**Product:** tracked bomb disposal robot

**Who needs it and why**
- Police and army bomb disposal teams, so that nobody has to approach a suspect package or vehicle.
- One operator drives it, handles objects, changes tools and fires a disruptor from a distance.

**Volume and cost**
- 30 a year.
- Build cost of at most €80,000 each, with tooling spread over three years.

**Access**
- Passes a door with a clear width of 750 mm.
- At most 500 kg, for the van's ramp.
- At least 2.5 km/h on level ground.
- Climbs 35° stairs and ramps; tows 2,500 N.

**Handling**
- Reaches 1.65 m beyond the front of its tracks and 2.5 m up.
- Lifts 20 kg at full forward reach, and 100 kg at 400 mm ahead of the tracks.
- Takes objects up to 250 mm wide, with a grip of 500 N.
- Carries three powered tools and changes them without a person nearby.

**Seeing and control**
- Views ahead, behind and of the work, plus an overview from at least 1.6 m up.
- Radio control, with a wired link of at least 150 m where radio is jammed or forbidden.

**Power and safety**
- 24 V supply; 3 hours of mixed work on a charge.
- Holds its position and load when power fails.
- An overload or knock must not break the arm's drives.
- Firing circuits stay dead until deliberately armed, and go dead on emergency stop.

**Environment**
- Rain, mud and hosing down; up to 50 °C.

**Must fit**
- The teams' recoilless disruptor: 48 mm barrel, 5.2 kg with its muzzle brake, fired electrically.

**Design reasoning**

## What the reach does to everything else

Full reach with 20 kg sizes the arm. I place the shoulder 685 mm up and about 283 mm behind the front of the tracks. From there the arm measures 785 + 495 + 390 + 475 = 2,145 mm. That gives about 1,860 mm ahead of the tracks and 2,830 mm up.

The load sits 40 mm behind the fingertips. I estimate 18 kg for the upper arm, 30 kg for the forearm with disruptor and camera, and 14 kg for the hand.

- Shoulder: 20 × 9.81 × 2.105 = 413 N m from the load, plus about 620 N m from the arm.
- 35° slope at an estimated 420 kg with all accessories: 420 × 9.81 × sin 35° = 2,360 N. On a sprocket radius of 145.5 mm that is 172 N m a side.
- Towing 2,500 N: 182 N m a side, or about 200 with the tracks' own friction.

## Layouts weighed

| Choice | Alternative | Why it loses |
|---|---|---|
| Telescopic forearm, 390 mm stroke | Fixed forearm | It always has 1,360 mm from elbow to fingertips. The telescope shortens that to 970 mm for close work and stowing. |
| Shoulder motor below, driving by chain | Motor in line with the reducer | Cheek, reducer, clutch and motor reach 428 mm from the centre line. With 338 mm on the other side that makes 766 mm, too wide for the door. |
| Worm and spur gears inside the upper arm | The shoulder's reducer again at the elbow | It is 146 mm across; the arm is 127 mm. |
| Roller chain with steel shoes | Moulded rubber belt | Sixty belts a year must pay for a large mould. |
| Two 12 V 85 Ah gel batteries | Lithium pack | It costs more and removes ballast. The 59 kg of gel batteries lie 597 mm behind the first road wheel: 35 kg·m against the load's 42. |

The forearm runs on the left of the upper arm, so its tail lies beside the upper arm when the arm is straight. The wrist brings the gripper back to the centre line.

## Tracks within a 750 mm door

The batteries are 330 mm long and lie across a hull 334 mm wide inside. With 15 mm sides, a 27 mm gap for the crank arms and 114 mm tracks, the width is 646 mm, or 676 mm over the sprocket covers.

Each track is a twin 12B chain with 73 shoes. Two guide horns are cut from each 4 mm shoe and bent down, so they need no extra piece. The middle two of four road wheels trail on sprung cranks and rise about 22 mm. The idler slides against two springs. Its slider can be set 24 mm further out to take up wear, after which one shoe comes out.

## What each axis needs and gets

| Axis | Worst need | Drive gives |
|---|---|---|
| Sprocket | about 200 N m | 125 continuous, 300 peak |
| Turret, 15° side slope | about 310 N m | 390 |
| Shoulder | about 1,030 N m | 1,500, set by the reducer |
| Elbow | about 460 N m | 570 |
| Wrist pitch, 20 kg | about 105 N m | 250 |
| Telescope, 100 kg hanging | about 1,180 N | 1,340 |
| Wrist roll, 20 kg held 100 mm off axis | 20 N m | 42 |
| Jaws | 500 N | about 600 |
| Mast | about 60 N | 500 |

The elbow figure is 0.8 N m × 5 × 30 × 11.07 at 43 % efficiency. Slip clutches protect the turret, shoulder, elbow and wrist pitch. Brakes hold the tracks, turret, shoulder, elbow, wrist pitch and roll; the telescope, jaws and mast have self-locking screws.

With 100 kg, the load must hang within about 230 mm of the wrist axis and 450 mm of the elbow, measured level.

## Dowels that carry the arm's torque

The screws' friction doesn't carry the shoulder's peak torque, and play in the dowel holes would leave the rest to one or two pins. At the shoulder, four 10 mm dowels on a 39 mm radius share 2,100 N m: 13.5 kN each, or 171 N/mm² in shear. Made separately, such patterns often wouldn't go together. Upper arm and foot plate, forearm and elbow shaft, and wrist body and pitch shaft are therefore screwed together and reamed in one pass.

## A hand that turns endlessly

The jaw motor lies inside the roll spindle, and a slip ring carries its leads. One screw moves a crosshead that swings both inner links. With the jaws shut, the worst place, 3.6 kN × 23 mm / 126 mm = 660 N a finger before link friction. The links swing 79°, which opens the pads to 300 mm.

The wrist has no yaw, so the three tool holders point at the turret's axis. Pegs on the tool's cradle enter holes in the fingers, which draw it up its fork, past two sprung balls.

## Pieces and processes at 30 a year

The cost aim rules out casting dies. Most pieces come from plate or bar. Only the track pad, at 4,380 a year, earns a mould.

| Family | Material | Process and what it asks |
|---|---|---|
| Hull plates | aluminium 5052-H32 | laser-cut, folded, welded tight |
| Turret base, floor, front and cheeks | aluminium 6061-T6 | laser-cut; bearing seats bored afterwards |
| Upper arm, forearm, wrist | aluminium 6061-T6 | milled; both arms are open on one side for the cutter, the wrist is worked from both ends |
| Shoes | steel C45 | laser-cut, bent, then hardened |
| Pads | natural rubber | moulded, with a flat back as parting face |
| Wheels and hubs | acetal; aluminium 6061-T6 | turned; the metal hub keeps the bearings tight when warm |
| Shafts and worms | 42CrMo4 | turned; worm threads induction-hardened |
| Elbow's last three gear pairs | 16MnCr5 | hobbed, case-hardened, faces ground |
| Fingers; links | aluminium 7075-T6; stainless 304 | milled; laser-cut and reamed |
| Duct and wrist caps, junction box, harness cassette | PA12 | sintered; no tooling |

Bought: gearmotors, shoulder reducer, slewing ring, worm wheels, chains, bearings, batteries, cameras, radio and fibre reel.

## Leads across moving joints

Leads twist in the turret's bore, which allows ±205°. A 24 mm carrier loops over the shoulder. At the elbow, four 4 mm leads roll in a U inside a cassette. A coiled lead on a rod follows the telescope, from 320 to 710 mm.

The wired link is a 200 m fibre. The emergency stop drops the main contactor, which closes the brakes and cuts the firing board. A firing socket stays shorted until contactor, arming key, arming relay and its own relay have closed.

## Assembly and service

1. Weld and coat the hull; fit drives, suspension and tracks.
2. Fit electronics, batteries and the slewing base.
3. Build the turret frame round the finished upper arm and set it on the ring.
4. Add forearm and telescope, then slide the hand's shaft into the wrist.
5. Fit mast, hatch and tool magazine.

Four sprung plungers and one plug release the magazine from the battery hatch. Once the batteries are out, the electronics carrier comes out through that hatch with the turret in place.

## Check against the brief

| Target | Verdict |
|---|---|
| 750 mm door | met: 676 mm |
| 500 kg | met: 375 kg by design; about 420 kg estimated with all accessories, to be weighed |
| 2.5 km/h | met: 2.9 km/h |
| 35° climb, 2,500 N tow | drive torque met, above the continuous rating and so for minutes only; motor heat, grip and balance to be tested |
| Reach 1.65 m and 2.5 m | met: 1.86 m and 2.83 m |
| 20 kg at full reach | met in the drives; balance to be tested |
| 100 kg close in | missed: the drives manage it within the limits above, but the sling has no safe hold until the gripper's body gets a lifting eye; balance over the front wheels has to be worked out, and proof load to be tested |
| 250 mm, 500 N grip | met: 300 mm, about 600 N |
| Three tools, changed remotely | provided; to be tested |
| Camera views; overview at 1.6 m | overview met: axis at 1.84 m, mast raised; cameras ahead and at the work provided; mast and tools stand in the rear camera's view, so that view is to be tested, and the camera moved if they hide too much |
| Radio; 150 m wired link | met: radio and 200 m of fibre |
| 24 V, 3 h | 24 V met; the rated 2.04 kWh would allow 680 W on average, but gel batteries give less when drained in 3 h; the draw of mixed work has to be worked out, and run time to be tested |
| Holds without power; survives overload | brakes, self-locking screws and four clutches provided, but telescope, wrist roll and jaws have no clutch: what a knock puts on their gears has to be worked out, and a clutch added where they don't bear it; to be tested |
| Safe firing | provided in the circuit; to be tested |
| Disruptor | met: 48 mm collars and a firing lead; its 5.2 kg are in the forearm's 30 |
| Rain, mud, 50 °C | to be tested |
| €80,000 | not costed: pieces, bought parts, assembly and the mould's share over 90 robots have to be priced; served by plate work, bought drives, gel batteries and a single small mould |

Trade-offs I accept, except sideways reach and heavy objects, which stay open until the changes named there are made:

- **Sideways reach.** Over the side, load and arm give about 95 kg·m against roughly 101 from the rest of a 375 kg robot. The operator must draw the arm in there, and also before turning the turret on a 35° ramp, where full reach with 20 kg would ask about 690 N m of its 390. The controller must therefore get a limit, fed by a tilt sensor on the turret. Until then this need is missed, and only the operator's care keeps the robot from tipping. The sensor's place and lead have to be worked out; the model doesn't have it yet. From the tilt, the joints' angles and a load of 20 kg, or more if the operator enters it, the controller is to work out both moments. It is to stop arm, turret and tracks at nine tenths of what the robot bears: on level ground 91 kg·m over the side, and 350 N m at the turret. Only moves that ease the moment then stay free. This will cost about 0.1 m of reach over the side on level ground, and more on a slope. Before release the limit must be tested on slopes.
- **Telescope support.** At full stroke, guide and slide together span only 146 mm, so play shows at the fingertips. Two gib screws take up the guide's share of it, but not the slide's.
- **Heavy objects.** Rubber pads at 600 N won't hold 100 kg by friction, and a sling round the gripper's body could slide off. Before release the body must get a lifting eye, proof-loaded for 100 kg. Its shape, its place clear of the jaws and its screws have to be worked out; the model doesn't have it yet.
- **Matched pieces.** The three reamed pairs are replaced as sets, and some slides are cut to the measured tube.
- **Shoulder dowels.** They must also enter the bought reducer's flange, so the upper arm's holes are held to a position of 0.02 mm, with a drill jig centred in the trunnion's seat.

design.py (build123d, millimetres) builds the pieces and their assembly, and ends with product, the parts list, where each made piece names the folder of its shop programs. Part 1 of 7:

FILE: design.py
"""It faces -x; its left side is -y; the turret axis is x = y = 0."""
import functools
import math
from collections import defaultdict, namedtuple
from contextlib import contextmanager

from build123d import *


# ---- Materials and finishes
AL, AL_SHEET, AL_PROFILE = "aluminium 6061-T6", "aluminium 5052-H32", "aluminium 6063-T6"
STEEL, SHAFT_STEEL, GEAR_STEEL, STAINLESS = "structural steel S355", "alloy steel 42CrMo4", "case-hardening steel 16MnCr5", "stainless steel 304"
BRONZE, POM, NYLON = "phosphor bronze", "acetal (POM)", "PA12"
RED = "#a3261e rubber"
BLUE, BLACK, GREY, PALE, OLIVE = "#22408f paint", "#26282a paint", "#8f8e89 paint", "#b4b2aa paint", "#6f7064 paint"
PALE_ANODISED, BLACK_ANODISED = "#b4b2aa anodised aluminium", "#26282a anodised aluminium"
WHEEL_GREY, CAP_GREY, BLACK_PLASTIC, BRIGHT, ZINC = "#8d8d89 plastic", "#55585c plastic", "black plastic", "stainless steel", "zinc steel"

# ---- Standard parts
PITCH = {2.5: 0.45, 3: 0.5, 4: 0.7, 5: 0.8, 6: 1, 8: 1.25, 10: 1.5, 12: 1.75, 16: 2}
CLEARANCE = {2.5: 2.9, 3: 3.4, 4: 4.5, 5: 5.5, 6: 6.6, 8: 9, 10: 11}
CAP_HEAD = {2.5: 4.5, 3: 5.5, 4: 7, 5: 8.5, 6: 10, 8: 13, 10: 16}
BUTTON_HEAD = {3: 5.7, 4: 7.6, 5: 9.5, 6: 10.5, 8: 14}
SUNK_HEAD = 2.24  # ISO 10642 head, in thread diameters
CAP, BUTTON, SUNK, GRUB = "ISO4762", "ISO7380", "ISO10642", "ISO4026"
BEARINGS = {"6001": (12, 28, 8), "6004": (20, 42, 12), "6008": (40, 68, 15), "16007": (35, 62, 9), "16008": (40, 68, 9), "16013": (65, 100, 11), "6801": (12, 21, 5), "6805": (25, 37, 7),  # ISO 15: bore, outside, width
            "6812": (60, 78, 10), "6910": (50, 72, 12), "7201": (12, 32, 10), "30202": (15, 35, 11.75), "30203": (17, 40, 13.25)}
# A bearing's seat (N7) and journal (k6) are drawn at their nominal size
# Screws, studs, plugs and lock nuts that go into metal are set with medium threadlocker.
# Covers that stay on in service (turret base, hoods, sides, arm covers, caps) are bedded on a bead of sealant.
LEAD_IN, CORD = 0.5, 2
DOWEL_PLAY = 0.03  # a cover, case or bridge slips over its two dowels
FLAT, FLAT_L = 0.5, 10  # on a small motor's shaft, for a set screw
SIDE_SOCKET, KEY_HEIGHT = 14, 0.4  # how far a motor's side socket stands out; a key over its shaft, in key widths
PIN_D, PIN_AT = 4, 16  # a motor shaft's cross pin, and its distance from the motor's face
PINION_BUSH, KEYED_FROM = (12, 14, 8), 4  # it carries the end of a motor's shaft, beyond the pinion
Gearmotor = namedtuple("Gearmotor", "name sold_as parts shaft reach key pilot holes m socket journal", defaults=["end", 0])
X, Y, Z = Vector(1, 0, 0), Vector(0, 1, 0), Vector(0, 0, 1)


class Screws(namedtuple("Screws", "kind m length points way grip sunk", defaults=[0])):
    """A pattern of screws: they enter at points along way, and clamp a thickness grip; sunk is the depth of a counterbore."""

    def moved(self, place):
        return self._replace(points=[(place * Pos(*p)).position for p in self.points], way=turned(place, self.way))

    def within(self, place):
        return self.moved(place.inverse())


def turned(place, way):
    return (place * Pos(*way)).position - place.position


def polar(radius, angle):
    return radius * math.cos(math.radians(angle)), radius * math.sin(math.radians(angle))


def circle_of(count, diameter, z, start=0):
    return [(*polar(diameter / 2, start + 360 * k / count), z) for k in range(count)]


def motor_screws(unit, grip, length):
    return Screws(SUNK, unit.m, length, circle_of(4, unit.holes, grip, 45), -Z, grip)


def set_screws(points, way, wall, m=3, length=5):
    """Their tips bear on what lies behind the wall."""
    return Screws(GRUB, m, length, points, way, 0, wall - length)


def tangents(circles):
    """For circles (a, b, radius) taken anticlockwise: the direction, in degrees, from each centre to where the next straight leaves it."""
    return [math.degrees(math.atan2(d - b, c - a) - math.acos((r - s) / math.hypot(c - a, d - b))) for (a, b, r), (c, d, s) in zip(circles, circles[1:] + circles[:1])]


def belt_centres(pitch, teeth, length):
    """The distance between two wheels that a stock belt or chain of that length asks for."""
    runs, offset = length - pitch * sum(teeth) / 2, pitch * (teeth[0] - teeth[1]) / math.pi
    return runs / 2 - offset ** 2 / 4 / runs


def frame(origin, z_dir, x_dir=None):
    return Location(Plane(Vector(*origin), x_dir=x_dir, z_dir=Vector(*z_dir)))


def across(side, x, y, z):
    """A frame on the left (-1) or right (1) whose own z points outward."""
    return frame((x, side * y, z), Y * side, X)


# ---- Boards
BOARD, BOARD_T, BOARD_LIFT, BOARD_GAP = (100, 80), 1.6, 10, 15
BOARD_HOLES = [(x * (BOARD[0] / 2 - 5), y * (BOARD[1] / 2 - 5)) for x in (-1, 1) for y in (-1, 1)]
BOARD_SCREWS = Screws(CAP, 3, 6, [(x, y, BOARD_T) for x, y in BOARD_HOLES], -Z, BOARD_T)


def board_holes(place):
    return [(place * Pos(x, y, 0)).position for x, y in BOARD_HOLES]


# ---- Hull
HULL_IN, HULL_OUT, DECK_HALF = 167, 182, 205
BELLY_Z, DECK_Z, DECK_T, BELLY_T, HATCH_T = 85, 385, 12, 6, 4
NOSE_X, DECK_FRONT, REAR_X = -347, -292, 735
UNDER_DECK = DECK_Z - DECK_T
HULL_LINE = [(DECK_FRONT, UNDER_DECK), (NOSE_X, 285), (NOSE_X, 190), (-280, BELLY_Z), (680, BELLY_Z), (REAR_X, 140), (REAR_X, UNDER_DECK)]
BELLY_BEND = 10
BAY_OPENING, BATTERY_OPENING = (-180, 135, -160, 160), (172, 712, -HULL_IN, HULL_IN)
HATCH, GASKET_T = (155, 730, -200, 200), 1.5  # the gasket as squeezed
HATCH_Z = DECK_Z + GASKET_T
HATCH_SCREWS = Screws(BUTTON, 5, 16, [(x, s * 188, HATCH_Z + HATCH_T) for x in (170, 235, 300) for s in (-1, 1)], -Z, GASKET_T + HATCH_T)
BASE_PLATE, BASE_T = (-215, 151, -195, 195), 12
BASE_SCREWS = Screws(BUTTON, 8, 22, [(x, s * 180, DECK_Z + BASE_T) for x in (-140, -50, 40, 130) for s in (-1, 1)] + [(-200, y, DECK_Z + BASE_T) for y in (-90, 0, 90)], -Z, BASE_T)
MAGAZINE_T = 6
MAGAZINE_Z = HATCH_Z + HATCH_T + MAGAZINE_T
RAIL_ENDS, RAIL_Y, RAIL_SIZE = (363, 689), 192, 16  # the magazine's two rails, which four sprung plungers hold by their ends
MAGAZINE_SCREWS = Screws(CAP, 6, 20, [(x, 0, MAGAZINE_Z + RAIL_SIZE) for x in (400, 484, 568, 652)], -Z, RAIL_SIZE, 1.5)
LATCH_POST, LATCH_FOOT, LATCH_W, LATCH_GAP, PLUNGER_M, PLUNGER_PIN = (18, 34), (44, 8), 22, 0.5, 12, 6  # post and foot: length and height
LATCH_AT = [Pos(x - way * LATCH_GAP, s * RAIL_Y, DECK_Z) * Rot(0, 0, 90 - 90 * way) for x, way in zip(RAIL_ENDS, (1, -1)) for s in (-1, 1)]  # its x points at the rail
LATCH_Z = MAGAZINE_Z + RAIL_SIZE / 2 - DECK_Z
LATCH_SCREWS = Screws(SUNK, 5, 16, [(x, 0, LATCH_FOOT[1]) for x in (-26.5, -38)], -Z, LATCH_FOOT[1])
CORNER_BLOCK = (54, 22, 26)
CORNER_SCREWS = Screws(CAP, 6, 30, [(x, 0, CORNER_BLOCK[2]) for x in (-12, 16)], -Z, CORNER_BLOCK[2], 6)
REAR_FITTINGS = [("Stop button", 22, -85, 335), ("Main switch", 22, -135, 335), ("Charging socket", 20, -135, 280), ("Service socket", 20, -85, 280), ("Power lamp", 12, -110, 358), ("Cable gland", 16, 35, 290),
                 ("Magazine socket", 20, -45, 255), ("Breather", 16, -10, 195)]  # name, thread, y, z
DRAIN = (620, 0)
MAST_PLATE_T = 12
MAST_SCREWS = Screws(CAP, 8, 30, [(REAR_X + MAST_PLATE_T, y, z) for y in (65, 100) for z in (265, 350)], -X, MAST_PLATE_T + BELLY_T)
CARRIER_FEET = [(x, y) for x in (-158, 114) for y in (-138, 138)]
FLOOR_Z, TRAY_T, TRAY = BELLY_Z + BELLY_T, 5, (189, 555)
TRAY_SCREWS = Screws(SUNK, 5, 10, [(x, y, FLOOR_Z + TRAY_T) for x in (235, 510) for y in (-120, 120)], -Z, TRAY_T)
BATTERY, BATTERY_X, TIE_X = (171, 330, 236), (286, 458), (181, 563)
BATTERY_TOP = FLOOR_Z + TRAY_T + BATTERY[2]
POST_Y, POST_Z = 125, BATTERY_TOP + 14
BAR_SCREWS = Screws(CAP, 6, 20, [(x, 0, BATTERY_TOP + 6) for x in TIE_X], -Z, 6)
CARRIER, CARRIER_T, MOUNT_H = (-172, 128, -150, 150), 5, 15
CARRIER_Z = FLOOR_Z + MOUNT_H + CARRIER_T
CARRIER_SCREWS = Screws(CAP, 6, 12, [(x, y, CARRIER_Z) for x, y in CARRIER_FEET[2:]], -Z, CARRIER_T)
FUSE_SCREW = Screws(BUTTON, 8, 22, [(0, 0, 12)], -Z, 12)
CARRIER_UNITS = [("Power amplifier", -65, -90, 0), ("Power amplifier", -65, 90, 0), ("Main contactor", 75, -95, 0), ("Fuse block", 80, -35, 0), ("Voltage converter", 80, 60, 90)]  # name, x, y, turn
HULL_BOARDS_AT = Pos(-8, 0, CARRIER_Z) * Rot(0, 0, 90)
TOW_AT, TOW_FLOOR, TOW_PIN, TOW_PIN_D = frame((REAR_X, -5, 325), X, Y), 10, 38, 12  # 22 mm behind the pin take a shackle
TOW_EYE_Z, TOW_EYE_T, TOW_RIB, TOW_LUG, TOW_EYE_D = 245, 20, 8, (60, 22, 42), 22  # the nose's rib, and its lug: half its width at root and tip, and its reach
HULL_BLANK = Screws(BUTTON, 8, 22, [(-260, HULL_OUT, 344)], -Y, 0)  # it shuts a mounting hole

# ---- Tracks: two strands of ISO 606 12B chain with bridge plates; a shoe on every second link
CHAIN_PITCH, ROLLER_D, STRAND_Y, STRAND_IN, STRAND_OUT, PLATE_HALF, BRIDGE_UP, BRIDGE_T = 19.05, 12, 28, 5.9, 9.4, 8, 13.5, 2
SHOES, TRACK_Y, TRACK_W, SHOE_L, SHOE_T, PAD_T = 73, 266, 114, 34, 4, 11
HORN_Y, HORN_W, HORN_H, HORN_R, HORN_SLIT, HORN_WINDOW, RIVET_Y = 43, 8, 20, 6, 3, (16, 50), 9
WHEEL_R, WHEEL_Z, WHEEL_CAP_D, DISC_T, WHEEL_RIBS = 93, 108, 92, 12, [(43, 53), (61, 71)]
FIXED_WHEELS, SPRUNG_WHEELS = (-225, 387), (-28, 185)
ROLLER, ROLLER_R, ROLLER_CAP_D = (222, 285.4), 50, 36
WHEEL_HUBS, HUB_FLANGE_T = {"6004": (50, 78, 5, 63, 0.034), "6001": (34, 57, 4, 45, 0.026)}, 4  # by bearing: barrel, flange, its screws' thread and circle
SPROCKET, SPROCKET_TEETH, RIM_T, RIM_BORE = (636, 176), 48, 10, 200
SPROCKET_R = CHAIN_PITCH * SPROCKET_TEETH / 2 / math.pi
RIM_TIP, RIM_RELIEF = 299, (2.5, 9)  # ISO 606 side relief, across and down the tooth: it catches 3.4 mm either way, and the horns allow 2
IDLER_Z = 243
TRACK_IN = TRACK_Y - TRACK_W / 2


def track_circles(idler_x):
    r = WHEEL_R - BRIDGE_UP
    return [(*SPROCKET, SPROCKET_R), (idler_x, IDLER_Z, r), (FIXED_WHEELS[0], WHEEL_Z, r), (FIXED_WHEELS[1], WHEEL_Z, r)]


def track_runs(circles):
    """The chain's pitch line as arcs and straights: (length, function of distance -> x, z, outward direction)."""
    leave, runs = tangents(circles), []
    for k, (x, z, r) in enumerate(circles):
        x1, z1, r1 = circles[(k + 1) % len(circles)]
        on_arc = lambda s, x=x, z=z, r=r, a=leave[k - 1]: (x + polar(r, a + math.degrees(s / r))[0], z + polar(r, a + math.degrees(s / r))[1], a + math.degrees(s / r))
        on_line = lambda s, x=x, z=z, r=r, a=leave[k]: (x + polar(r, a)[0] + polar(s, a + 90)[0], z + polar(r, a)[1] + polar(s, a + 90)[1], a)
        runs += [(r * math.radians((leave[k] - leave[k - 1]) % 360), on_arc), (math.sqrt((x1 - x) ** 2 + (z1 - z) ** 2 - (r - r1) ** 2), on_line)]
    return runs


IDLER_X = -370  # the idler stands where the chain is taut
for _ in range(8):
    IDLER_X += (sum(length for length, _ in track_runs(track_circles(IDLER_X))) - 2 * SHOES * CHAIN_PITCH) / 1.7
TRACK = track_circles(IDLER_X)


def along_chain(circles, distance):
    for length, where in track_runs(circles):
        if distance <= length + 1e-6:
            return where(distance)
        distance -= length


def on_track(distance):
    """A frame on the pitch line: z outward, y across the track."""
    x, z, angle = along_chain(TRACK, distance)
    return Pos(x, 0, z) * Rot(0, 90 - angle, 0)


SHOE_FRAMES = [on_track((2 * k + 0.5) * CHAIN_PITCH) for k in range(SHOES)]
SPROCKET_PHASE = tangents(TRACK)[-1]

# ---- Suspension: the middle wheels trail on bell cranks with tension springs
CRANK_ARM, CRANK_LEVER, SPRING_ANCHOR, BUMP_STOP = (97, -67), (55, 91), (187, 21), (72, 7)  # from the pivot
CRANK_ARM_Y, CRANK_T, LEVER_Y, LEVER_T, SPRING_Y, CRANK_SWING = 185, 16, 255, 10, 238, 12
PIVOTS = [(x - CRANK_ARM[0], WHEEL_Z - CRANK_ARM[1]) for x in SPRUNG_WHEELS]
REBOUND_STOP = polar(math.hypot(*BUMP_STOP), CRANK_SWING + math.degrees(2 * math.atan2(*CRANK_ARM[::-1]) - math.atan2(*BUMP_STOP[::-1])))  # like the bump stop, on the arm's other side
HUB_D, HUB_BORE, HUB_Y, HUB_L, PIVOT_D = 30, 24, 184, 84, 20
AXLE_SEAT = 102
Stud = namedtuple("Stud", "m pitch length undercut pilot", defaults=[0])
HULL_STUD, AXLE_STUD, PIVOT_STUD, ANCHOR_STUD, LEVER_STUD = Stud(12, 1.5, 15, 2.5), Stud(16, 1.5, 15.5, 2.5), Stud(16, 2, 31, 3.5), Stud(10, 1.5, 14, 2.5), Stud(8, 1.25, 10, 2)
# Tightened to 135 N m, a fixed axle's collar stays shut to 265 N m and a crank's to 250; the idler's nut, at 210 N m, keeps its collar shut to 410.
FIXED_STUD, IDLER_STUD = Stud(20, 1.5, 15, 2.5), Stud(16, 2, 41, 3.5, 18)
SPRING_PIN_D, HOOK_REACH = 14, 8.8  # from a pin's axis to the middle of the hook's wire
WHEEL_SPRING = dict(wire=3.5, outer=22, active_coils=28, free_length=139, fitted_length=round(math.dist(CRANK_LEVER, SPRING_ANCHOR) + 2 * HOOK_REACH, 1))
GUIDE = (-318, -158, 192, 294)
GUIDE_T, ROD_Y, ROD_SPREAD, ROD_D, IDLER_TRAVEL, TAKE_UP = 24, 195, 40, 12, 7, 24  # the take-up is 41 mm of chain; then one shoe comes out
SLIDER_BAR, SLIDER_OUT, TONGUE, TONGUE_END, TONGUE_PLAY = (-418, -388), 205, (50, 16), -190, 0.2  # the tongue's channel: width and depth
GUIDE_SCREWS = Screws(CAP, 6, 30, [(x, HULL_OUT + GUIDE_T, z) for x in range(-280, -191, 22) for z in (203, 283)], -Y, GUIDE_T, 7)
IDLER_SPRING = dict(wire=5, outer=25, active_coils=8, free_length=79, fitted_length=GUIDE[0] - SLIDER_BAR[1])  # a pair presses with 1.8 kN, and 3.2 kN at the stop; the rated pull puts 1.5 kN on the idler

# ---- Track drive, along its axis from the hull's outer face
TRACTION = Gearmotor("Traction", "planetary gear motor 24 V 800 W, 3000 rpm, 55:1, with spring brake and encoder",
                     [("gearbox", 120, 95, 5600), ("motor", 124, 100, 6200), ("brake", 100, 28, 1400), ("encoder", 60, 12, 150)], 25, 50, 8, 80, 104, 8, "side")
GEARBOX_FACE, DRIVE_SHOULDER, DRIVE_BEARINGS, DRIVE_NOSE, DRIVE_FLANGE, COVER_FACE = 60, 76, (74, 104), 130, 144, 156
DRIVE_PILOT = 136
HOUSING_SCREWS = Screws(CAP, 8, 30, circle_of(8, 163, 12, 22.5), -Z, 12)
GEARBOX_SCREWS = Screws(CAP, 8, 30, circle_of(4, TRACTION.holes, DRIVE_SHOULDER, 45), -Z, DRIVE_SHOULDER - GEARBOX_FACE)
HUB_SCREWS = Screws(SUNK, 6, 20, circle_of(12, 72, COVER_FACE), -Z, COVER_FACE - DRIVE_FLANGE)
RIM_Z = [TRACK_Y + s * STRAND_Y - RIM_T / 2 - HULL_OUT for s in (-1, 1)]
RIM_SCREWS = Screws(CAP, 10, 75, circle_of(3, 222, RIM_Z[1] + RIM_T + 15), -Z, RIM_Z[1] + 15 - RIM_Z[0], 6)

SHOULDER, UPPER_L, FORE_L, HAND_L, STROKE = (-200, 685), 785, 495, 475, 390
UPPER_LEAN, FORE_DIP, HAND_DIP = 25, 28, 3  # back from upright; below level; below the forearm
UPPER = Pos(SHOULDER[0], 0, SHOULDER[1]) * Rot(0, UPPER_LEAN, 0)
FORE = Pos((UPPER * Pos(0, 0, UPPER_L)).position) * Rot(0, -FORE_DIP, 0)
WRIST = FORE * Pos(-FORE_L, 0, 0)
HAND = WRIST * Rot(0, -HAND_DIP, 0)
ARM_HALF, ARM_DEPTH = 43, 127

# ---- Slip clutches, each set by its nut on a torque rig
# Shoulder: two dry linings under 4 kN slip at 62 N m; 0.3 mm of wear costs the soft spring 6 % of its force. Elbow: two greased sintered linings under 12 kN slip at 80 N m.
HEX, CLUTCH_HEX, CLUTCH_D, CLUTCH_BORE, CLUTCH_THREAD, CLUTCH_L = 20, 32, 62, 38, 30, 41.5
CLUTCH_FLANGE, LINING_T, CLUTCH_GRIP, PRESSURE_T, CLUTCH_NUT_H = 4, 1.5, 20, 3, 7
CLUTCH_MIDDLE = CLUTCH_FLANGE + LINING_T + CLUTCH_GRIP / 2
PRESSURE_AT = CLUTCH_MIDDLE + CLUTCH_GRIP / 2 + LINING_T
SPRING_AT = PRESSURE_AT + PRESSURE_T
DISC_SPRINGS = {"Disc spring": (60, 30.5, 3.5, 5, 4.3), "Light disc spring": (63, 31, 1.8, 4.15, 2.6), "Wide disc spring": (80, 41, 3, 5.3, 3.8)}  # DIN 2093: outside, inside, thickness; height free and fitted
POLE_RING = (40, 66, 6)
# Wrist: two greased cones in the worm wheel under 9.5 kN slip at 400 N m. Sizes run from the wheel's middle, to the left.
CONE_D, CONE_ANGLE, CONE_GAP, CONE_END, CONE_HEX, CONE_THREAD, CONE_SPRING_AT = 70, 10, 1.5, 13.5, 42, 40, 16.5

# ---- Camera pod: a lens between two lamps, looking along -x from x = 0
POD_L, POD_LAMP_Y, POD_AXIS, POD_POCKET, LAMP_D, LAMP_L, LENS_D = 70, 38, 23, 52, 35, 32, 30
POD_HOLES, POD_CABLE = [(61, s * 24) for s in (-1, 1)], (47, 0)
POD_GROMMET = frame((*POD_CABLE, -2), -Z)  # in the sheet under a pod
POD_BORES, LAMP_GRIP = [(-POD_LAMP_Y, LAMP_D), (0, LENS_D), (POD_LAMP_Y, LAMP_D)], 7
POD_SET_SCREWS = [set_screws([(LAMP_GRIP, y, 0)], Z, POD_AXIS - d / 2) for y, d in POD_BORES]


def pod_screws(grip, length):
    return Screws(SUNK if grip > 4 else BUTTON, 4, length, [(x, y, -grip) for x, y in POD_HOLES], Z, grip)


# ---- Turret
BASE_Z, TURRET_Z, TURRET_FLOOR_T = DECK_Z + BASE_T, 430, 12
TURRET_FLOOR = TURRET_Z + TURRET_FLOOR_T
RING_OUT, RING_RACE, RING_IN = 300, 259, 220
RING_SCREWS = Screws(SUNK, 8, 25, circle_of(12, 280, DECK_Z, 15), Z, BASE_T)
FLOOR_SCREWS = Screws(SUNK, 8, 25, [(*polar(119, s * a), TURRET_FLOOR) for a in (45, 75, 105, 135) for s in (-1, 1)], -Z, TURRET_FLOOR_T)
SLEW_MODULE, SLEW_TEETH, SLEW_PINION, SLEW_FACE, HARNESS_D = 2.5, 50, 17, (400, 420), 46
SLEW_MOTOR_AT = Pos(-SLEW_MODULE * (SLEW_TEETH + SLEW_PINION) / 2, 0, DECK_Z)
SLEW = Gearmotor("Turret", "planetary gear motor 24 V 150 W, 3000 rpm, 410:1, with slip clutch, brake and encoder",
                 [("gearbox", 81, 115, 3300), ("motor", 63, 95, 1400), ("brake", 56, 28, 380), ("encoder", 44, 12, 60)], 22, 40, "hexagon", 50, 66, 6)
SLEW_MOTOR_SCREWS = motor_screws(SLEW, BASE_T, 25)
SLEW_HEX, SLEW_GEAR_HUB, SLEW_SENSOR_LIFT = 19, 104, 20
SLEW_BUSHES = (35, 39, 9), (28, 32, 8)  # the pinion runs in the base and in a bridge: 5.5 kN on each at the peak, 25 N/mm2, and none on the gearbox
BRIDGE_UNDER = SLEW_FACE[1] + 0.5 - BASE_Z
BRIDGE_H, BRIDGE_SPAN, BRIDGE_AT = BRIDGE_UNDER + SLEW_BUSHES[1][2], 50, SLEW_MOTOR_AT * Pos(0, 0, BASE_T)
BRIDGE_LINE = [(18.2, 48, 3), (-12, 48, 3), (-23, 14, 10)]
BRIDGE_SCREWS, BRIDGE_DOWELS = Screws(CAP, 6, 30, [(9, s * 40, BRIDGE_H) for s in (-1, 1)], -Z, BRIDGE_H, 11.5), [(-5, s * 35, 0) for s in (-1, 1)]
SLEW_GEAR_SCREWS = Screws(SUNK, 8, 25, circle_of(6, 82, TURRET_FLOOR), -Z, TURRET_FLOOR_T)
SLEW_SENSOR_AT = Pos(72, 0, BASE_Z) * Rot(0, 0, 90)
CORNER_AT = [(BASE_PLATE[0] + 29, s * 183) for s in (-1, 1)]
DRUM_R, TURRET_FRONT, TURRET_REAR, TURRET_HALF, TOP_SLOPE, SLOPE_X, SLOPE_Z = 77, -122, 186, 195, 4, 110, 635
CHEEK_IN, CHEEK_OUT, HOOD_T, SIDE_T, FRONT_T = 52, 64, 2, 3, 8
UNDER_DRUM, DRUM_NOSE = SHOULDER[1] - DRUM_R, SHOULDER[0] - DRUM_R
CROWN = SHOULDER[1] + DRUM_R * math.tan(math.radians(45 + TOP_SLOPE / 2))
SLOPE_TOP = CROWN - (SLOPE_X - DRUM_NOSE) * math.tan(math.radians(TOP_SLOPE))
HOOD_LINE = [(TURRET_REAR, SLOPE_Z, 3), (SLOPE_X, SLOPE_TOP, 3), (DRUM_NOSE, CROWN, DRUM_R - HOOD_T), (DRUM_NOSE, UNDER_DRUM, DRUM_R - HOOD_T)]  # with inside radii
BAY_OUT, FRONT_IN = TURRET_HALF - SIDE_T, TURRET_FRONT + FRONT_T
CHEEK_SCREWS = {s: Screws(SUNK, 6, 25, [(x, s * (CHEEK_IN + CHEEK_OUT) / 2, TURRET_Z) for x in (-70, 10, 70, 160)], Z, TURRET_FLOOR_T) for s in (-1, 1)}
FRONT_FLOOR_SCREWS = Screws(SUNK, 4, 16, [(TURRET_FRONT, y, TURRET_Z + 6) for y in (-160, -90, 90, 160)], X, FRONT_T)
FRONT_CHEEK_SCREWS = {s: Screws(SUNK, 5, 16, [(TURRET_FRONT, s * (CHEEK_IN + CHEEK_OUT) / 2, z) for z in (455, 596)], X, FRONT_T) for s in (-1, 1)}
FRONT_BLANKS = Screws(BUTTON, 4, 10, [(TURRET_FRONT, y, z) for y in (100, 165) for z in (520, 550)], X, 0)  # they shut the holes for an accessory's bracket
WINDOW, RECESS, RECESS_HALF = (-84, 84, 472, 574), (-38, 468, 578), 90  # the recess: its back, bottom and top
RECESS_SCREWS = {s: Screws(BUTTON, 4, 10, [(RECESS[0] - HOOD_T, s * (CHEEK_IN + CHEEK_OUT) / 2, 495)], X, HOOD_T) for s in (-1, 1)}
FRONT_POD_AT = Pos(FRONT_IN + 1, 0, RECESS[2] - HOOD_T) * Rot(180, 0, 0)
REAR_POD_AT = Pos(SLOPE_X, 128, SLOPE_TOP) * Rot(0, TOP_SLOPE, 0) * Rot(0, 0, 180) * Pos(4, 0, 0)
FRONT_SOCKET = (-135, 560)
NOSE_POSTS = [(SHOULDER[0] + polar(66, a)[0], SHOULDER[1] + polar(66, a)[1]) for a in (90, 180, 270)]
BAY_POSTS = [(-45, 738), (102, 728), (174, 630), (174, 525)]
FLOOR_EDGE, FRONT_EDGE = [(x, TURRET_Z + 6) for x in (-100, 35, 172)], [(TURRET_FRONT + FRONT_T / 2, z) for z in (520, 596)]


def side_screws(side, spots):
    return Screws(BUTTON, 4, 10, [(x, side * TURRET_HALF, z) for x, z in spots], Y * -side, SIDE_T)


def rear_screws(spots):
    return Screws(BUTTON, 4, 10, [(TURRET_REAR, y, TURRET_Z + 6) for y in spots], -X, HOOD_T)


HOOD_SCREWS, CHANNEL_SCREWS = {s: rear_screws([s * 85, s * 165]) for s in (-1, 1)}, rear_screws([-30, 30])
CHANNEL_TOP_SCREWS = Screws(BUTTON, 4, 10, [(TURRET_FRONT + FRONT_T / 2, y, UNDER_DRUM + HOOD_T) for y in (-30, 30)], -Z, HOOD_T)
RADIO_AT = frame((TURRET_REAR, 0, 553), X, Y)
ANTENNA_SOCKET, CARRIER_FOOT, CARRIER_GLAND, CARRIER_D = (112, 620), Pos(12, -30, UNDER_DRUM + HOOD_T), 22, 24  # the carrier's fixed end lies in the channel, and points rearward
TURRET_DRAINS = [(165, y, TURRET_Z) for y in (-170, 0, 170)]  # one for each bay
ANTENNA_AT = {-1: frame((TURRET_REAR, -172, 590), X, Y), 1: frame((-150, TURRET_HALF, 650), Y, -X)}  # a bracket's y is up
ANTENNA_SCREWS = Screws(BUTTON, 4, 10, [(x, 0, SIDE_T) for x in (-9, 9)], -Z, SIDE_T)
CONTROLLER_AT, *ARM_AMPLIFIERS = [frame((x, -CHEEK_OUT, z), -Y, X) for x, z in ((-88, 672), (50, 660), (48, 484))]  # on the left cheek
CHEEK_CABLE_HOLE, CHEEK_CABLE_D = (20, 585), 40
VIDEO_AT, ARM_FUSES_AT = across(1, 10, CHEEK_OUT, 680), across(-1, -70, CHEEK_OUT, 603)
WHIP_GLAND = (150, 570)

# ---- Shoulder drive: gearmotor, roller chain, slip clutch, and a planetary reducer in the right drum
REDUCER_D, REDUCER_L, REDUCER_FLANGE, REDUCER_RATIO = 146, 76, 100, 40
REDUCER_AT = across(1, SHOULDER[0], CHEEK_OUT, SHOULDER[1])
REDUCER_SCREWS = Screws(CAP, 6, 30, circle_of(16, 132, CHEEK_IN - CHEEK_OUT, 11.25), Z, CHEEK_OUT - CHEEK_IN)
FOOT_SCREWS = Screws(CAP, 10, 75, [(x, -ARM_HALF, z) for x, z, _ in circle_of(8, 78, 0, 22.5)], Y, 2 * ARM_HALF, 26)
LIFT = Gearmotor("Shoulder", "planetary gear motor 24 V 400 W, 3000 rpm, 35:1, with brake and encoder",
                 [("gearbox", 80, 75, 2300), ("motor", 80, 120, 2900), ("brake", 72, 35, 750), ("encoder", 50, 15, 80)], 19, 38, 6, 50, 66, 6)
FOOT_DOWELS = [(x, z) for x, z, _ in circle_of(4, 78, 0)]
FOOT_DOWEL_L, FOOT_DOWEL_OUT, FOOT_DOWEL_POSITION = 40, 11, 0.02  # their length; how far they stand out, into the reducer's flange
LIFT_Z, BELL_L, BELL_END, WASHER_T = 566, 79, 10, 1.6
LIFT_PITCH, LIFT_ROLLER, LIFT_INSIDE, LIFT_OUTSIDE, LIFT_PLATE, LIFT_TOOTH = 12.7, 8.5, 7.8, 14.6, 11.8, 7.2  # ISO 606 08B, which breaks at 18 kN; the clutch slips at 1.6 kN
LIFT_TEETH, LIFT_LINKS = (19, 13), 70
LIFT_CENTRES = belt_centres(LIFT_PITCH, LIFT_TEETH, LIFT_LINKS * LIFT_PITCH)
LIFT_CIRCLES = [(x, 0, LIFT_PITCH * teeth / 2 / math.pi) for x, teeth in zip((0, LIFT_CENTRES), LIFT_TEETH)]
LIFT_X = SHOULDER[0] + math.sqrt(LIFT_CENTRES ** 2 - (SHOULDER[1] - LIFT_Z) ** 2)
LIFT_CHAIN_AT = frame((SHOULDER[0], CHEEK_OUT + REDUCER_L + 2 + CLUTCH_MIDDLE, SHOULDER[1]), Y, (LIFT_X - SHOULDER[0], 0, LIFT_Z - SHOULDER[1]))
BELL_AT = across(1, LIFT_X, CHEEK_OUT, LIFT_Z)
BELL_SCREWS = Screws(CAP, 6, 20, circle_of(4, 107, 8 + WASHER_T, 45), -Z, 8 + WASHER_T)
LIFT_MOTOR_SCREWS = motor_screws(LIFT, BELL_END, 20)
TRUNNION_D, TRUNNION_SEAT = 50, 24
SHOULDER_SENSOR_AT = across(-1, SHOULDER[0] + 41, CHEEK_OUT, SHOULDER[1]) * Rot(0, 0, 90)

# ---- Worm stages of elbow and wrist. Their frame: the wheel turns about y; the worm lies along x, above it
SPUR_MODULE, SPUR_TEETH, SPUR_HUB, SPUR_FACE, CASE_PLATE = 1.5, 20, 8, 10, 10


def keyed_face(unit):
    """Where the teeth of a keyed pinion lie, from its motor's face."""
    return unit.reach - unit.journal - 1 - SPUR_FACE, unit.reach - unit.journal - 1


class WormStage(namedtuple("WormStage", "name module worm_d worm_l teeth width centres bearing shoulder front rear plug room spur pinion end pin hub_first")):
    """shoulder: where the worm's bearings begin; front, rear: the case's ends; plug: its thread and pitch, or None for a cap; room: the case's bore for the wheel; spur, pinion: teeth and name of the worm's pinion,
    which sits on its end with a cross pin (diameter, length); hub_first: its hub lies toward the worm, and its teeth near the motor."""
    angle = property(lambda s: math.degrees(math.asin(s.module / s.worm_d)))
    lead = property(lambda s: math.pi * s.module / math.cos(math.radians(s.angle)))
    axis = property(lambda s: frame((0, 0, s.centres), X, -Z))
    motor_z = property(lambda s: s.centres - SPUR_MODULE * s.spur)
    motor_at = property(lambda s: frame((s.rear + CASE_PLATE, 0, s.motor_z), -X, -Z))
    pinion_at = property(lambda s: (Pos(0, 0, s.rear - 2 - SPUR_HUB - SPUR_FACE) if s.hub_first else Pos(0, 0, s.rear - 2) * Rot(180, 0, 0)) * Rot(0, 0, 90))
    pin_at = property(lambda s: (s.pinion_at * Pos(0, 0, SPUR_HUB / 2)).position.Z)
    pocket = property(lambda s: 3 + SPUR_FACE + SPUR_HUB * (not s.hub_first))


# Both wheels are throated, of aluminium bronze, which bears 660 N/mm2 on the flank (DIN 3996) and yields at 280.
# Elbow: 63 N m at the rating and 80 at slip give 320 and 365 N/mm2 on the flank, and 93 and 118 at the root of a tooth that bears alone.
# Wrist: 250 and 400 N m give 455 and 575 N/mm2 on the flank, and 90 and 143 at the roots of the two teeth in mesh.
PIN_WAY = 6.8  # a hole right through the case, in line with the pinion's pin, for the press's ram and anvil
ELBOW_WORM = WormStage("Elbow", 2.5, 25, 44, 30, CLUTCH_GRIP, 50.2, "30202", 30, -53, 66, (36, 1.5), 86, SPUR_TEETH, "Spur pinion", 12, (4, 20), False)
WRIST_WORM = WormStage("Wrist", 3.15, 31, 48, 30, 26, 63, "30203", 32, -56, 75, None, 106, 28, "Wrist pinion", 15, (5, 24), True)
BEARING_CAP = (50, 6)  # the wrist's: square, and thickness
BEARING_CAP_SCREWS = Screws(SUNK, 5, 16, circle_of(4, 52, -BEARING_CAP[1], 45), Z, BEARING_CAP[1])

# ---- Upper arm, in its own frame: z from shoulder to elbow, x rearward
ARM_WALL, ARM_COVER_T, HEAD_FLOOR, ARM_FLOOR, HEAD_FROM, FOOT_TO, COVER_FROM = 7.5, 10, -31, -37, 548, 66, 56
ARM_SPLIT, ARM_RIM = ARM_HALF - ARM_COVER_T, (ARM_DEPTH - ARM_WALL) / 2
FOOT_BAND = (ARM_DEPTH + 8, 35)  # a raised band round the foot: diameter and width
ARM_COVER_SCREWS = Screws(BUTTON, 4, 20, [(s * ARM_RIM, ARM_HALF, z) for z in range(85, UPPER_L + 1, 70) for s in (-1, 1)]
                          + [(polar(ARM_RIM, a)[0], ARM_HALF, UPPER_L + polar(ARM_RIM, a)[1]) for a in (36, 72, 108, 144)], -Y, ARM_COVER_T)
ARM_POSTS = [(x, z) for x in (-40, 40) for z in (190, 330, 470)]
ARM_POST_SCREWS = [Screws(BUTTON, 5, 16, [(x, -ARM_HALF, z) for x, z in ARM_POSTS], Y, ARM_FLOOR + ARM_HALF), Screws(BUTTON, 5, 20, [(x, ARM_HALF, z) for x, z in ARM_POSTS], -Y, ARM_COVER_T)]
DUCT, DUCT_FROM, DUCT_TO, DUCT_HOLES, BUMPERS = (30, 14, 2), 110, 772, (250, 748), (290, 330, 370)  # width, height, wall
DUCT_SCREWS = Screws(BUTTON, 4, 20, [(-ARM_DEPTH / 2 - DUCT[1], 0, z) for z in (130, 450, 570, 690)], X, DUCT[1])
DUCT_HOLE_D, ARM_DRAIN = 22, (-20, FOOT_TO + 14)
JUNCTION, JUNCTION_H, JUNCTION_WALL, HOSE_D, HOSE_Z = (-24, 24, 45, DUCT_FROM), 24, 2.5, 18, 76  # the box at the duct's foot, and the hose that comes from the carrier
JUNCTION_SCREWS = Screws(CAP, 4, 30, [(-ARM_DEPTH / 2 - JUNCTION_H, y, z) for y in (-19, 19) for z in (JUNCTION[2] + 6, JUNCTION[3] - 6)], X, JUNCTION_H)
BRACKET, BRACKET_T = (-79, -18, 112, 166), 4
BRACKET_SCREWS = Screws(BUTTON, 4, 10, [(-ARM_DEPTH / 2 - BRACKET_T, -30, z) for z in (122, 156)], X, BRACKET_T)
CARRIER_END_AT = frame((-ARM_DEPTH / 2 - BRACKET_T, -62, 150), -X, -Y)  # its y runs up the arm
CARRIER_END_SCREWS = Screws(BUTTON, 4, 10, [(0, y, 6) for y in (-32, -22)], -Z, 6)
# Each stack of gears is ground to the measured room, and runs between two bronze washers with 0.06 of play; the clutch's spacer sets the worm wheel on the worm's plane.
THRUST_WASHER, THRUST_WASHER_T, END_PLAY = (30.5, 40), 1, 0.03
GEAR_Y, GEAR_END = HEAD_FLOOR + THRUST_WASHER_T + END_PLAY, ARM_SPLIT - THRUST_WASHER_T - END_PLAY
Mesh = namedtuple("Mesh", "module wheel pinion y0 y1 x")  # x: where the pinion's shaft stands
ELBOW_TRAIN = [Mesh(3, 34, 17, -28.5, -4.5, 0), Mesh(2.5, 40, 17, -2, 16, -2.5), Mesh(2.5, 40, 17, 17, GEAR_END, -15)]  # from the elbow shaft down to the worm wheel's: 11.07 to 1
SHAFT_AXES = [(0, UPPER_L)]
for mesh in ELBOW_TRAIN:
    SHAFT_AXES.append((mesh.x, SHAFT_AXES[-1][1] - math.sqrt((mesh.module * (mesh.wheel + mesh.pinion) / 2) ** 2 - (mesh.x - SHAFT_AXES[-1][0]) ** 2)))
GEAR_SHAFTS, LAY_HEX, SHAFT_FLOAT = SHAFT_AXES[1:], 24, 0.2
BUSHES = {"Gear bush": (18, 20, 8), "Layshaft bush": (30, 34, 10), "Cover bush": (22, 25, 8), "Elbow bush": (40, 44, 8)}  # at the clutch's slip none bears more than 56 N/mm2
SHAFT_BUSHES = [("Layshaft bush", "Cover bush"), ("Gear bush", "Gear bush"), ("Gear bush", "Gear bush")]  # in the floor, and in the cover
COVER_DOWELS = [(s * 55, round((GEAR_SHAFTS[0][1] + GEAR_SHAFTS[1][1]) / 2)) for s in (-1, 1)]
CLUTCH_Y = ELBOW_TRAIN[2].y0 - 1 - CLUTCH_L
ELBOW_STAGE = frame((GEAR_SHAFTS[2][0], CLUTCH_Y + CLUTCH_MIDDLE, GEAR_SHAFTS[2][1]), X, -Z)
CASE_FOOT, CASE_SIDE, CASE_TOP, CASE_UNDER = ARM_FLOOR - ELBOW_STAGE.position.Y, 21, 70.8, 29.2
CASE_SCREWS = Screws(BUTTON, 5, 16, [(x, CASE_FOOT - ARM_FLOOR - ARM_HALF, z) for x, z in ((-38, 66), (0, 66), (36, 66), (48, -6))], Y, ARM_FLOOR + ARM_HALF)
CASE_DOWELS, BOND = [(-20, 61), (55, 30)], 0.03  # the seat of a bonded pinion or pin is wider by BOND
CASE_PLATE_SCREWS = Screws(SUNK, 4, 20, [(ELBOW_WORM.rear + CASE_PLATE, y, z) for y, z in ((-21, 64), (15.5, 65.5), (-20, -6), (15, -7))], -X, CASE_PLATE)
BEND = Gearmotor("Elbow", "planetary gear motor 24 V 250 W, 3000 rpm, 5:1, with brake and encoder",
                 [("gearbox", 52, 49, 480), ("motor", 50, 108, 1100), ("brake", 44, 26, 200), ("encoder", 36, 12, 40)], 12, 28, 0, 26, 40, 5)
# At the clutch's slip, with a side push of 250 N at full reach, the elbow's ball bearing takes 15.7 kN of its static 19.6, and the bush in the cover 8.9 kN or 28 N/mm2.
ELBOW_BEARING, ELBOW_FLANGE_D, ELBOW_CIRCLE, RETAINER = "16013", 92, 75, (94, 124, 3)  # the ring that keeps the bearing in: bore, outside, thickness
BEARING_IN = BEARINGS[ELBOW_BEARING][2] - ARM_HALF
RETAINER_SCREWS = Screws(SUNK, 4, 12, [(x, -ARM_HALF - RETAINER[2], UPPER_L + z) for x, z, _ in circle_of(6, 112, 0)], Y, RETAINER[2])
ELBOW_FLANGE_T, ELBOW_HEX, ELBOW_BORE, ELBOW_CLIP, ELBOW_EXIT = 8, 42, 24, (38.8, 45, 0.8), (8, 185)  # the ring: its groove, outside and thickness; the harness's exit: its y, and its angle from the forearm's x
# The forearm's harness is four 4 mm leads side by side. In the cassette they unroll from shaft to wall in a U of radius 14.7, which moves 65 degrees for the elbow's 220.
HARNESS_LEAD, CASSETTE_Y, CASSETTE_D, CASSETTE_WALL, LOOP_RADII = 4, (-3.3, 22.5), 111.4, 1.6, (22.3, 51.7)
CASSETTE_SCREWS = Screws(BUTTON, 4, 20, [(polar(50, a)[0], ARM_HALF, UPPER_L + polar(50, a)[1]) for a in (18, 162)], -Y, ARM_COVER_T)
ELBOW_SENSOR_AT = frame((0, ARM_SPLIT, UPPER_L + 41), -Y, X)

# ---- Forearm, in its own frame: x rearward from the elbow, z up
FORE_RIGHT, CHANNEL_FLOOR, BAY_FLOOR, FORE_SPLIT, FORE_COVER_T, FORE_WALL = -52, -64, -58, -134, 5, 7.5
FORE_MOUTH, FORE_BOTTOM, TUBE_TOP, FORE_TOP, FORE_TAIL = -396, -50, 66, 182, 262
FORE_LINE = [(FORE_MOUTH, FORE_BOTTOM), (204, FORE_BOTTOM), (FORE_TAIL, 72), (FORE_TAIL, FORE_TOP), (-82, FORE_TOP), (-146, TUBE_TOP), (FORE_MOUTH, TUBE_TOP)]
FORE_LEFT, CHANNEL = FORE_SPLIT - FORE_COVER_T, (FORE_BOTTOM + FORE_WALL, TUBE_TOP - FORE_WALL)

FORE_COVER_SCREWS = Screws(BUTTON, 4, 12, [(x, FORE_LEFT, z) for x, z in [(x, FORE_BOTTOM + FORE_WALL / 2) for x in range(FORE_MOUTH + 10, 200, 83)] + [(x, TUBE_TOP - FORE_WALL / 2) for x in range(FORE_MOUTH + 10, -200, 58)]
                                           + [(x, FORE_TOP - FORE_WALL / 2) for x in (-70, 40, 170, 250)] + [(FORE_TAIL - FORE_WALL / 2, 85)]], Y, FORE_COVER_T)
ELBOW_SCREWS = Screws(SUNK, 8, 20, [(x, CHANNEL_FLOOR, z) for x, z, _ in circle_of(6, ELBOW_CIRCLE, 0)], Y, FORE_RIGHT - CHANNEL_FLOOR)
ELBOW_DOWELS = [(x, z) for x, z, _ in circle_of(3, ELBOW_CIRCLE, 0, 30)]  # they carry the elbow's torque
HARNESS_GROOVE, HARNESS_FLOOR, HARNESS_COVER_T, HARNESS_RECESS = 17, -56, 2, 2.2  # from the elbow's shaft to the bay, under a cover that lies 0.2 below the slideway
HARNESS_SCREWS = Screws(SUNK, 3, 10, [(s * x, CHANNEL_FLOOR + HARNESS_RECESS - HARNESS_COVER_T, z) for x, z in ((21, 0), (15, 52)) for s in (-1, 1)], Y, HARNESS_COVER_T)
FACE_WAY = Vector(FORE_LINE[5][1] - FORE_LINE[4][1], 0, FORE_LINE[4][0] - FORE_LINE[5][0]).normalized()
FIRING_FACE = frame((FORE_LINE[4][0], (FORE_RIGHT + FORE_SPLIT) / 2, FORE_TOP), FACE_WAY, -Y)  # its y runs up the slope
FIRING_FITTINGS = [("Power lamp", 12, 5, -28), ("Cable gland", 16, -20, -32), ("Accessory socket", 16, 20, -62), ("Accessory socket", 16, -16, -68), ("Accessory socket", 16, 4, -100)]
FORE_BOARDS_AT = frame((-30, BAY_FLOOR, 120), -Y, X)
HEAD_PLATE, HEAD_PLATE_T, HEAD_AT = (80, 156, -184, -60), 12, (118, -150)
HEAD_PLATE_SCREWS = Screws(CAP, 5, 12, [(x, y, FORE_TOP + HEAD_PLATE_T) for x in (93, 143) for y in (-74, -104)], -Z, HEAD_PLATE_T, 6)
TAIL_SOCKET, ARMING_KEY = (-95, 100), (-95, 150)

# ---- Telescope
TUBE, TUBE_Y, TUBE_Z, TUBE_REAR = (60, 80, 4), (CHANNEL_FLOOR + FORE_SPLIT) / 2, sum(CHANNEL) / 2, 105
TUBE_FRONT = WRIST_WORM.rear + CASE_PLATE - FORE_L
WIPER_T, LIP_T, SLIDE, BUFFER_AT = 6, 2, (70, 140), (-123, 47.5)
GUIDE_PLAY, SLIDE_PLAY = 0.4, 0.25  # a side: round the extruded tube, and in the milled channel up to 70 C
GUIDE_L = SLIDE[0] - STROKE - FORE_MOUTH
GUIDE_TOP_SCREWS = [Screws(SUNK, 4, 16, [(FORE_MOUTH + 36, TUBE_Y + y, z) for y in (-12, 12)], way, FORE_WALL) for z, way in ((TUBE_TOP, -Z), (FORE_BOTTOM, Z))]
NIPPLES = [(FORE_MOUTH + 18, TUBE_Y + y) for y in (-24, 28)]
GREASE_WAY, GREASE_RING = 3, (2.6, 4)  # holes from each nipple to the tube's top, and to a chamber all round it behind the wiper: its width and depth
WIPER_SCREWS = Screws(SUNK, 4, 20, [(FORE_MOUTH - WIPER_T - LIP_T, TUBE_Y + y, TUBE_Z + z) for y in (-18, 18) for z in (-45.5, 45.5)], X, WIPER_T + LIP_T)
GIB_M, GIB_L, GIB_GAP = 10, 16, 0.1  # two acetal screws take up the guide's play, from above and from the right
GIBS = [((FORE_MOUTH + 58, TUBE_Y, TUBE_Z + TUBE[1] / 2), Z, FORE_WALL, TUBE_TOP - TUBE_Z - TUBE[1] / 2), ((FORE_MOUTH + 58, TUBE_Y + TUBE[0] / 2, TUBE_Z), Y, FORE_RIGHT - CHANNEL_FLOOR, FORE_RIGHT - TUBE_Y - TUBE[0] / 2)]  # on the tube, outward, wall, reach
SLIDE_SCREWS = [Screws(SUNK, 4, 16, [(SLIDE[0] + 18, TUBE_Y + y, z) for y in (-16, 16)], way, CHANNEL[1] - SLIDE_PLAY - TUBE_Z - TUBE[1] / 2) for z, way in ((CHANNEL[1] - SLIDE_PLAY, -Z), (CHANNEL[0] + SLIDE_PLAY, Z))]
SCREW_Z, SCREW_D, SCREW_LEAD, NUT_D, NUT_FLANGE = -14, 20, 4, 32, (52, 8)
NUT_AT = frame((SLIDE[1], TUBE_Y, SCREW_Z), X, Y)
NUT_SCREWS = Screws(BUTTON, 4, 20, circle_of(4, 42, NUT_FLANGE[1], 45), -Z, NUT_FLANGE[1])
BULKHEAD, BULKHEAD_TOP, REACH_WALL, REACH_PULLEYS, REACH_BELT, REACH_BELT_W, REACH_PULLEY_W, BELT_FLANGE_T = (158, 182), 134, 6, (24, 24), 350, 15, 17, 1
REACH_MOTOR_Z = SCREW_Z + belt_centres(5, REACH_PULLEYS, REACH_BELT)
REACH_PULLEY_AT = BULKHEAD[1] - BULKHEAD[0] + 0.5 + BELT_FLANGE_T  # from the bulkhead's front
REACH_NUT_AT = REACH_PULLEY_AT + REACH_PULLEY_W + BELT_FLANGE_T
BULKHEAD_SCREWS = Screws(SUNK, 6, 25, [(sum(BULKHEAD) / 2, FORE_RIGHT, z) for z in (-30, 20, 62)], -Y, FORE_RIGHT - CHANNEL_FLOOR)
REACH = Gearmotor("Telescope", "planetary gear motor 24 V 150 W, 3000 rpm, 6:1, with multiturn encoder", [("gearbox", 52, 45, 550), ("motor", 50, 85, 850), ("encoder", 36, 14, 50)], 12, 28, 0, 26, 40, 5)
REACH_MOTOR_AT = frame((BULKHEAD[1] - REACH_WALL, TUBE_Y, REACH_MOTOR_Z), X, Y)
# The lead to wrist and hand is a coil on a rod that stands out from the bulkhead: 2.4 m of lead span 320 mm retracted and 710 extended, clear of the lead screw.
COIL_Z, COIL_D, COIL_LEAD, COIL_TURNS, COIL_ENDS, COIL_ROD = 26, 24, 9, 32, (148, -172), (8, 375, 16)  # the rod: diameter, length, thread

WRIST_STAGE = Pos(-FORE_L, TUBE_Y, 0)
PITCH_RIGHT, PITCH_LEFT, PITCH_R, PITCH_TOP, WHEEL_ROOM_FLOOR, PITCH_COVER_T = -53 - TUBE_Y, -30, 56, 89, 29, 12
PITCH_OUT = PITCH_LEFT - PITCH_COVER_T
PITCH_PLATE_SCREWS = Screws(SUNK, 6, 20, [(WRIST_WORM.rear + CASE_PLATE, y, z) for y, z in ((PITCH_LEFT - PITCH_COVER_T / 2, 76), (35, 76), (-17, -46), (34, -46))], -X, CASE_PLATE)
PITCH_COVER_SCREWS = Screws(SUNK, 5, 20, [(x, PITCH_OUT, z) for x, z in ((-49, 34), (-33, 81), (5, 81), (42, 81), (41, -48), (66, -36))], Y, PITCH_COVER_T)
PITCH_DOWELS = [(-14, 81), (53, -40)]
PIN_PLUG = set_screws([(WRIST_WORM.pin_at, PITCH_RIGHT, WRIST_WORM.centres)], -Y, 10, 8, 10)  # it shuts the way to the pinion's pin
PITCH_MOTOR = Gearmotor("Wrist", "planetary gear motor 24 V 120 W, 6000 rpm, 113:1, with brake and encoder", [("gearbox", 42, 70, 460), ("motor", 40, 71, 480), ("brake", 40, 20, 100), ("encoder", 30, 10, 25)],
                        12, 31, 4, 22, 32, 4, journal=PINION_BUSH[2])
PITCH_CABLE, PITCH_SENSOR_AT, WRIST_POLE_RING = (19, -14), frame((-41, WHEEL_ROOM_FLOOR, 0), -Y, Z), (46, 88, 4)
HAND_LEADS, LEAD_WAY = (63, -14, -16), 16  # where the hand's two leads leave the tube for the cap, and the width of their way
PITCH_CAP_H, PITCH_CAP_D = 20, 84
PITCH_CAP_SCREWS = Screws(BUTTON, 4, 20, [(x, PITCH_OUT - PITCH_CAP_H, z) for x, z, _ in circle_of(3, 72, 0, 45)], Y, PITCH_CAP_H, 7)
HUB_ENDS, PITCH_JOURNAL, PITCH_HEX, PITCH_HEX_FROM, PITCH_BORE, PITCH_NUT = (1 - PITCH_RIGHT, 39.5), 30, 24, -6, 12, (20, 32, 6)  # from the wheel's middle, to the left
HUB_BEARING = 4 - PITCH_RIGHT  # both bearings go in from inside, so that the hub is shut in between the housing's shoulder and the cover's, with 0.05 of play
WRIST_SIDE = -45
WRIST_SCREWS = Screws(SUNK, 8, 20, [(x, WRIST_SIDE - 7, z) for x in (-16, 16) for z in (-23, 23)], Y, 7)
WRIST_DOWELS = [(-28, -10), (28, 10), (0, -24), (0, 24)]  # they carry the pitch torque, and lie where the wrist's wall takes a drill's point

# ---- Disruptor and sight, on the forearm's left
BARREL_Y, BARREL_Z, BARREL_D, SADDLES, SADDLE_T, SADDLE_HALF, MOUNT_T = -205, 50, 48, (-176, -58), 20, 40, 10
MOUNT = (-190, 110, 0, 90)
MOUNT_SCREWS = Screws(BUTTON, 4, 12, [(x, FORE_LEFT - MOUNT_T, z) for x, z in ((-125, 12), (-110, 78), (-20, 12), (-20, 78), (90, 12), (90, 78))], Y, MOUNT_T, 2.5)
SADDLE_SCREWS = Screws(SUNK, 6, 20, [(x, FORE_LEFT, BARREL_Z + z) for x in SADDLES for z in (-20, 20)], -Y, MOUNT_T)
CLAMP_FACE, SLIT = BARREL_Y - 32, 5
CLAMP_SCREWS = Screws(CAP, 6, 50, [(x, CLAMP_FACE - 4, BARREL_Z - 32) for x in SADDLES], Y, BARREL_Y + SLIT / 2 - CLAMP_FACE + 4)
CLAMP_PLATE_SCREWS = Screws(CAP, 6, 20, [(x, CLAMP_FACE - 4, BARREL_Z + 32) for x in SADDLES], Y, 4)
SIGHT_Y, SIGHT_Z, RAIL_T = -195, 128, 6
RAIL_SCREWS = Screws(SUNK, 5, 16, [(x, -158, BARREL_Z + SADDLE_HALF + RAIL_T) for x in SADDLES], -Z, RAIL_T)
SIGHT_SCREWS = Screws(CAP, 5, 12, [(x, SIGHT_Y, BARREL_Z + SADDLE_HALF) for x in (-140, -100)], Z, RAIL_T)

# ---- Wrist roll, in the hand's frame: it points along -x
WRIST_FRONT, WRIST_REAR, WRIST_HALF, WRIST_PLATE_T, CAP_END, CAP_WALL = -112, 35, 50, 6, 138, 3
ROLL_TEETH, ROLL_BEARINGS, ROLL_ROOM, SIDE_FRONT, SIDE_D = 44, (-105, -42), 73, -80, 84
ROLL_MOTOR_Y = SPUR_MODULE * (ROLL_TEETH + SPUR_TEETH) / 2
ROLL = Gearmotor("Roll", "planetary gear motor 24 V 70 W, 5000 rpm, 230:1, with 0.14 N m spring brake and built-in absolute multiturn encoder",
                 [("gearbox", 42, 55, 460), ("motor", 43, 22, 160), ("brake", 32, 14, 60)], 12, 39, 4, 22, 32, 4, None, PINION_BUSH[2])
CAP_FROM = WRIST_REAR + WRIST_PLATE_T
ROLL_MOTOR_AT = frame((CAP_FROM, ROLL_MOTOR_Y, 0), -X, Y)
ROLL_FACE = tuple(CAP_FROM - z for z in keyed_face(ROLL)[::-1])
WRIST_PLATE_SCREWS = Screws(SUNK, 5, 16, [(CAP_FROM, y, s * z) for y, z in ((-22, 37.5), (22, 41)) for s in (-1, 1)], -X, WRIST_PLATE_T)
CAP_POSTS, WRIST_CABLE = [(-34, 0), (62, 30), (62, -30)], (40, 27)
CAP_SCREWS = Screws(BUTTON, 4, 10, [(CAP_END, y, z) for y, z in CAP_POSTS], -X, CAP_WALL + 1)
SLIP_RING_SCREWS = Screws(BUTTON, 3, 8, [(CAP_FROM + 3, y, z) for y, z, _ in circle_of(3, 34, 0, 180)], -X, 3)
SPINDLE, SPINDLE_BORE, GRIPPER_REAR, SPINDLE_WEB = 50, 44, -123, 6
# The roll gear sits on a square. The nut clamps it, both bearings and their spacer with 20 kN: that holds the gripper, and carries 160 N m without play.
ROLL_SQUARE, SQUARE_FROM, ROLL_NUT, ROTOR_PIN = 47, 1, (63, 10), (3, 28.5, 4)  # the nut: outside and height
SPINDLE_END, ROLL_BUSH_X, ROLL_LEAD_WAY = ROLL_FACE[1] + ROLL_NUT[1], ROLL_FACE[0] - 1, ((26, 17), (38, 24), 22)
ALONG_HAND = frame((0, 0, 0), X, Y)  # for what is turned about the roll axis

# ---- Gripper: each finger rides on two parallel links, and a crosshead swings the inner ones
LINK_L, LINK_T, LINK_W, LINK_CLOSED, LINK_SWING, LINK_PIN, JAW_CRANK = 130, 16, 22, 15, 79, 8, 30
OUTER_PIVOT, INNER_PIVOT = (-165, 80), (-190, 48)
LINK_REACH = polar(-LINK_L, LINK_CLOSED)
CRANK_PIN = (INNER_PIVOT[0] + polar(JAW_CRANK, LINK_SWING / 2)[1], INNER_PIVOT[1] - polar(JAW_CRANK, LINK_SWING / 2)[0])
JAW_STROKE = round(2 * polar(JAW_CRANK, LINK_SWING / 2)[1], 1)
CROSSHEAD_L, CROSSHEAD_HALF, NUT_HALF, JAW_SCREW_D, OVERTRAVEL = 28, 36, 9, 12, 2  # the fingers meet before the crosshead meets the body
YOKE_T, YOKE_BOSS, CRANK_ROLLER = 6, 14, 12  # a hardened yoke above and below the nut takes two rollers: 1,400 N/mm2 at the rating
BLOCK_FRONT = CRANK_PIN[0] + CROSSHEAD_L / 2 + OVERTRAVEL
NOSE_REAR, GRIPPER_NOSE, GRIPPER_HALF, LINK_ROOM, LID_TOP, BLOCK_HALF = CRANK_PIN[0] - CROSSHEAD_L / 2 - JAW_STROKE, -250, 25, LINK_T / 2 + 0.2, 22, 38
YOKE_ROOM = LINK_ROOM + YOKE_T + 0.15
KITE = [(GRIPPER_REAR, 45, 3), (-153, 99, 6), (-177, 99, 6), (GRIPPER_NOSE, 28, 3)]
FLANGE_SCREWS = Screws(SUNK, 5, 20, [(WRIST_FRONT - 1, y, z) for y in (-30.5, 30.5) for z in (-16, 16)], -X, WRIST_FRONT - 1 - GRIPPER_REAR)
LID_SCREWS = Screws(SUNK, 5, 25, [(x, s * y, LID_TOP) for x, y in ((-141, 51), (-241, 11)) for s in (-1, 1)], -Z, LID_TOP - LINK_ROOM)
GRIP = Gearmotor("Jaw", "planetary gear motor 24 V 120 W, 7000 rpm, 83:1, with absolute multiturn encoder and force sensing", [("gearbox", 36, 48, 260), ("motor", 35, 70, 380), ("encoder", 28, 9, 20)], 10, 26, 0, 18, 28, 3, None)
JAW_MOTOR_AT = frame((GRIPPER_REAR + SPINDLE_WEB, 0, 0), -X, Y)
THRUST_X, THRUST_T, HAND_CABLE_Z = -146, 4, 20
HAND_POD_AT = Pos(-232, 0, LID_TOP)
FINGER_H, JAW_PAD_T, JAW_PAD_L, PEG_D, PEG_HOLES, FINGER_BORE = 32, 2, 150, 10, (-445, -378), -415
FINGER_LINE = [(-HAND_L, JAW_PAD_T), (-305, JAW_PAD_T, 3), (-276, 42, 8), (-283, 58, 6), (-300, 58, 6), (-362, 27, 8), (-390, 27, 3), (-402, 18, 8), (-HAND_L, 12, 3)]

# ---- Pan-tilt head, from the underside of its socket; it looks along -x
SOCKET_D, SOCKET_H, SOCKET_FLOOR, SPIGOT_D, NECK_D, YOKE_Z, KNOB_Z, SOCKET_CABLE_Z = 60, 56, 6, 40, 44, 96, 40, 14
GLAND_BEND = (17, 42)  # from the socket to the bend, and on to the outlet
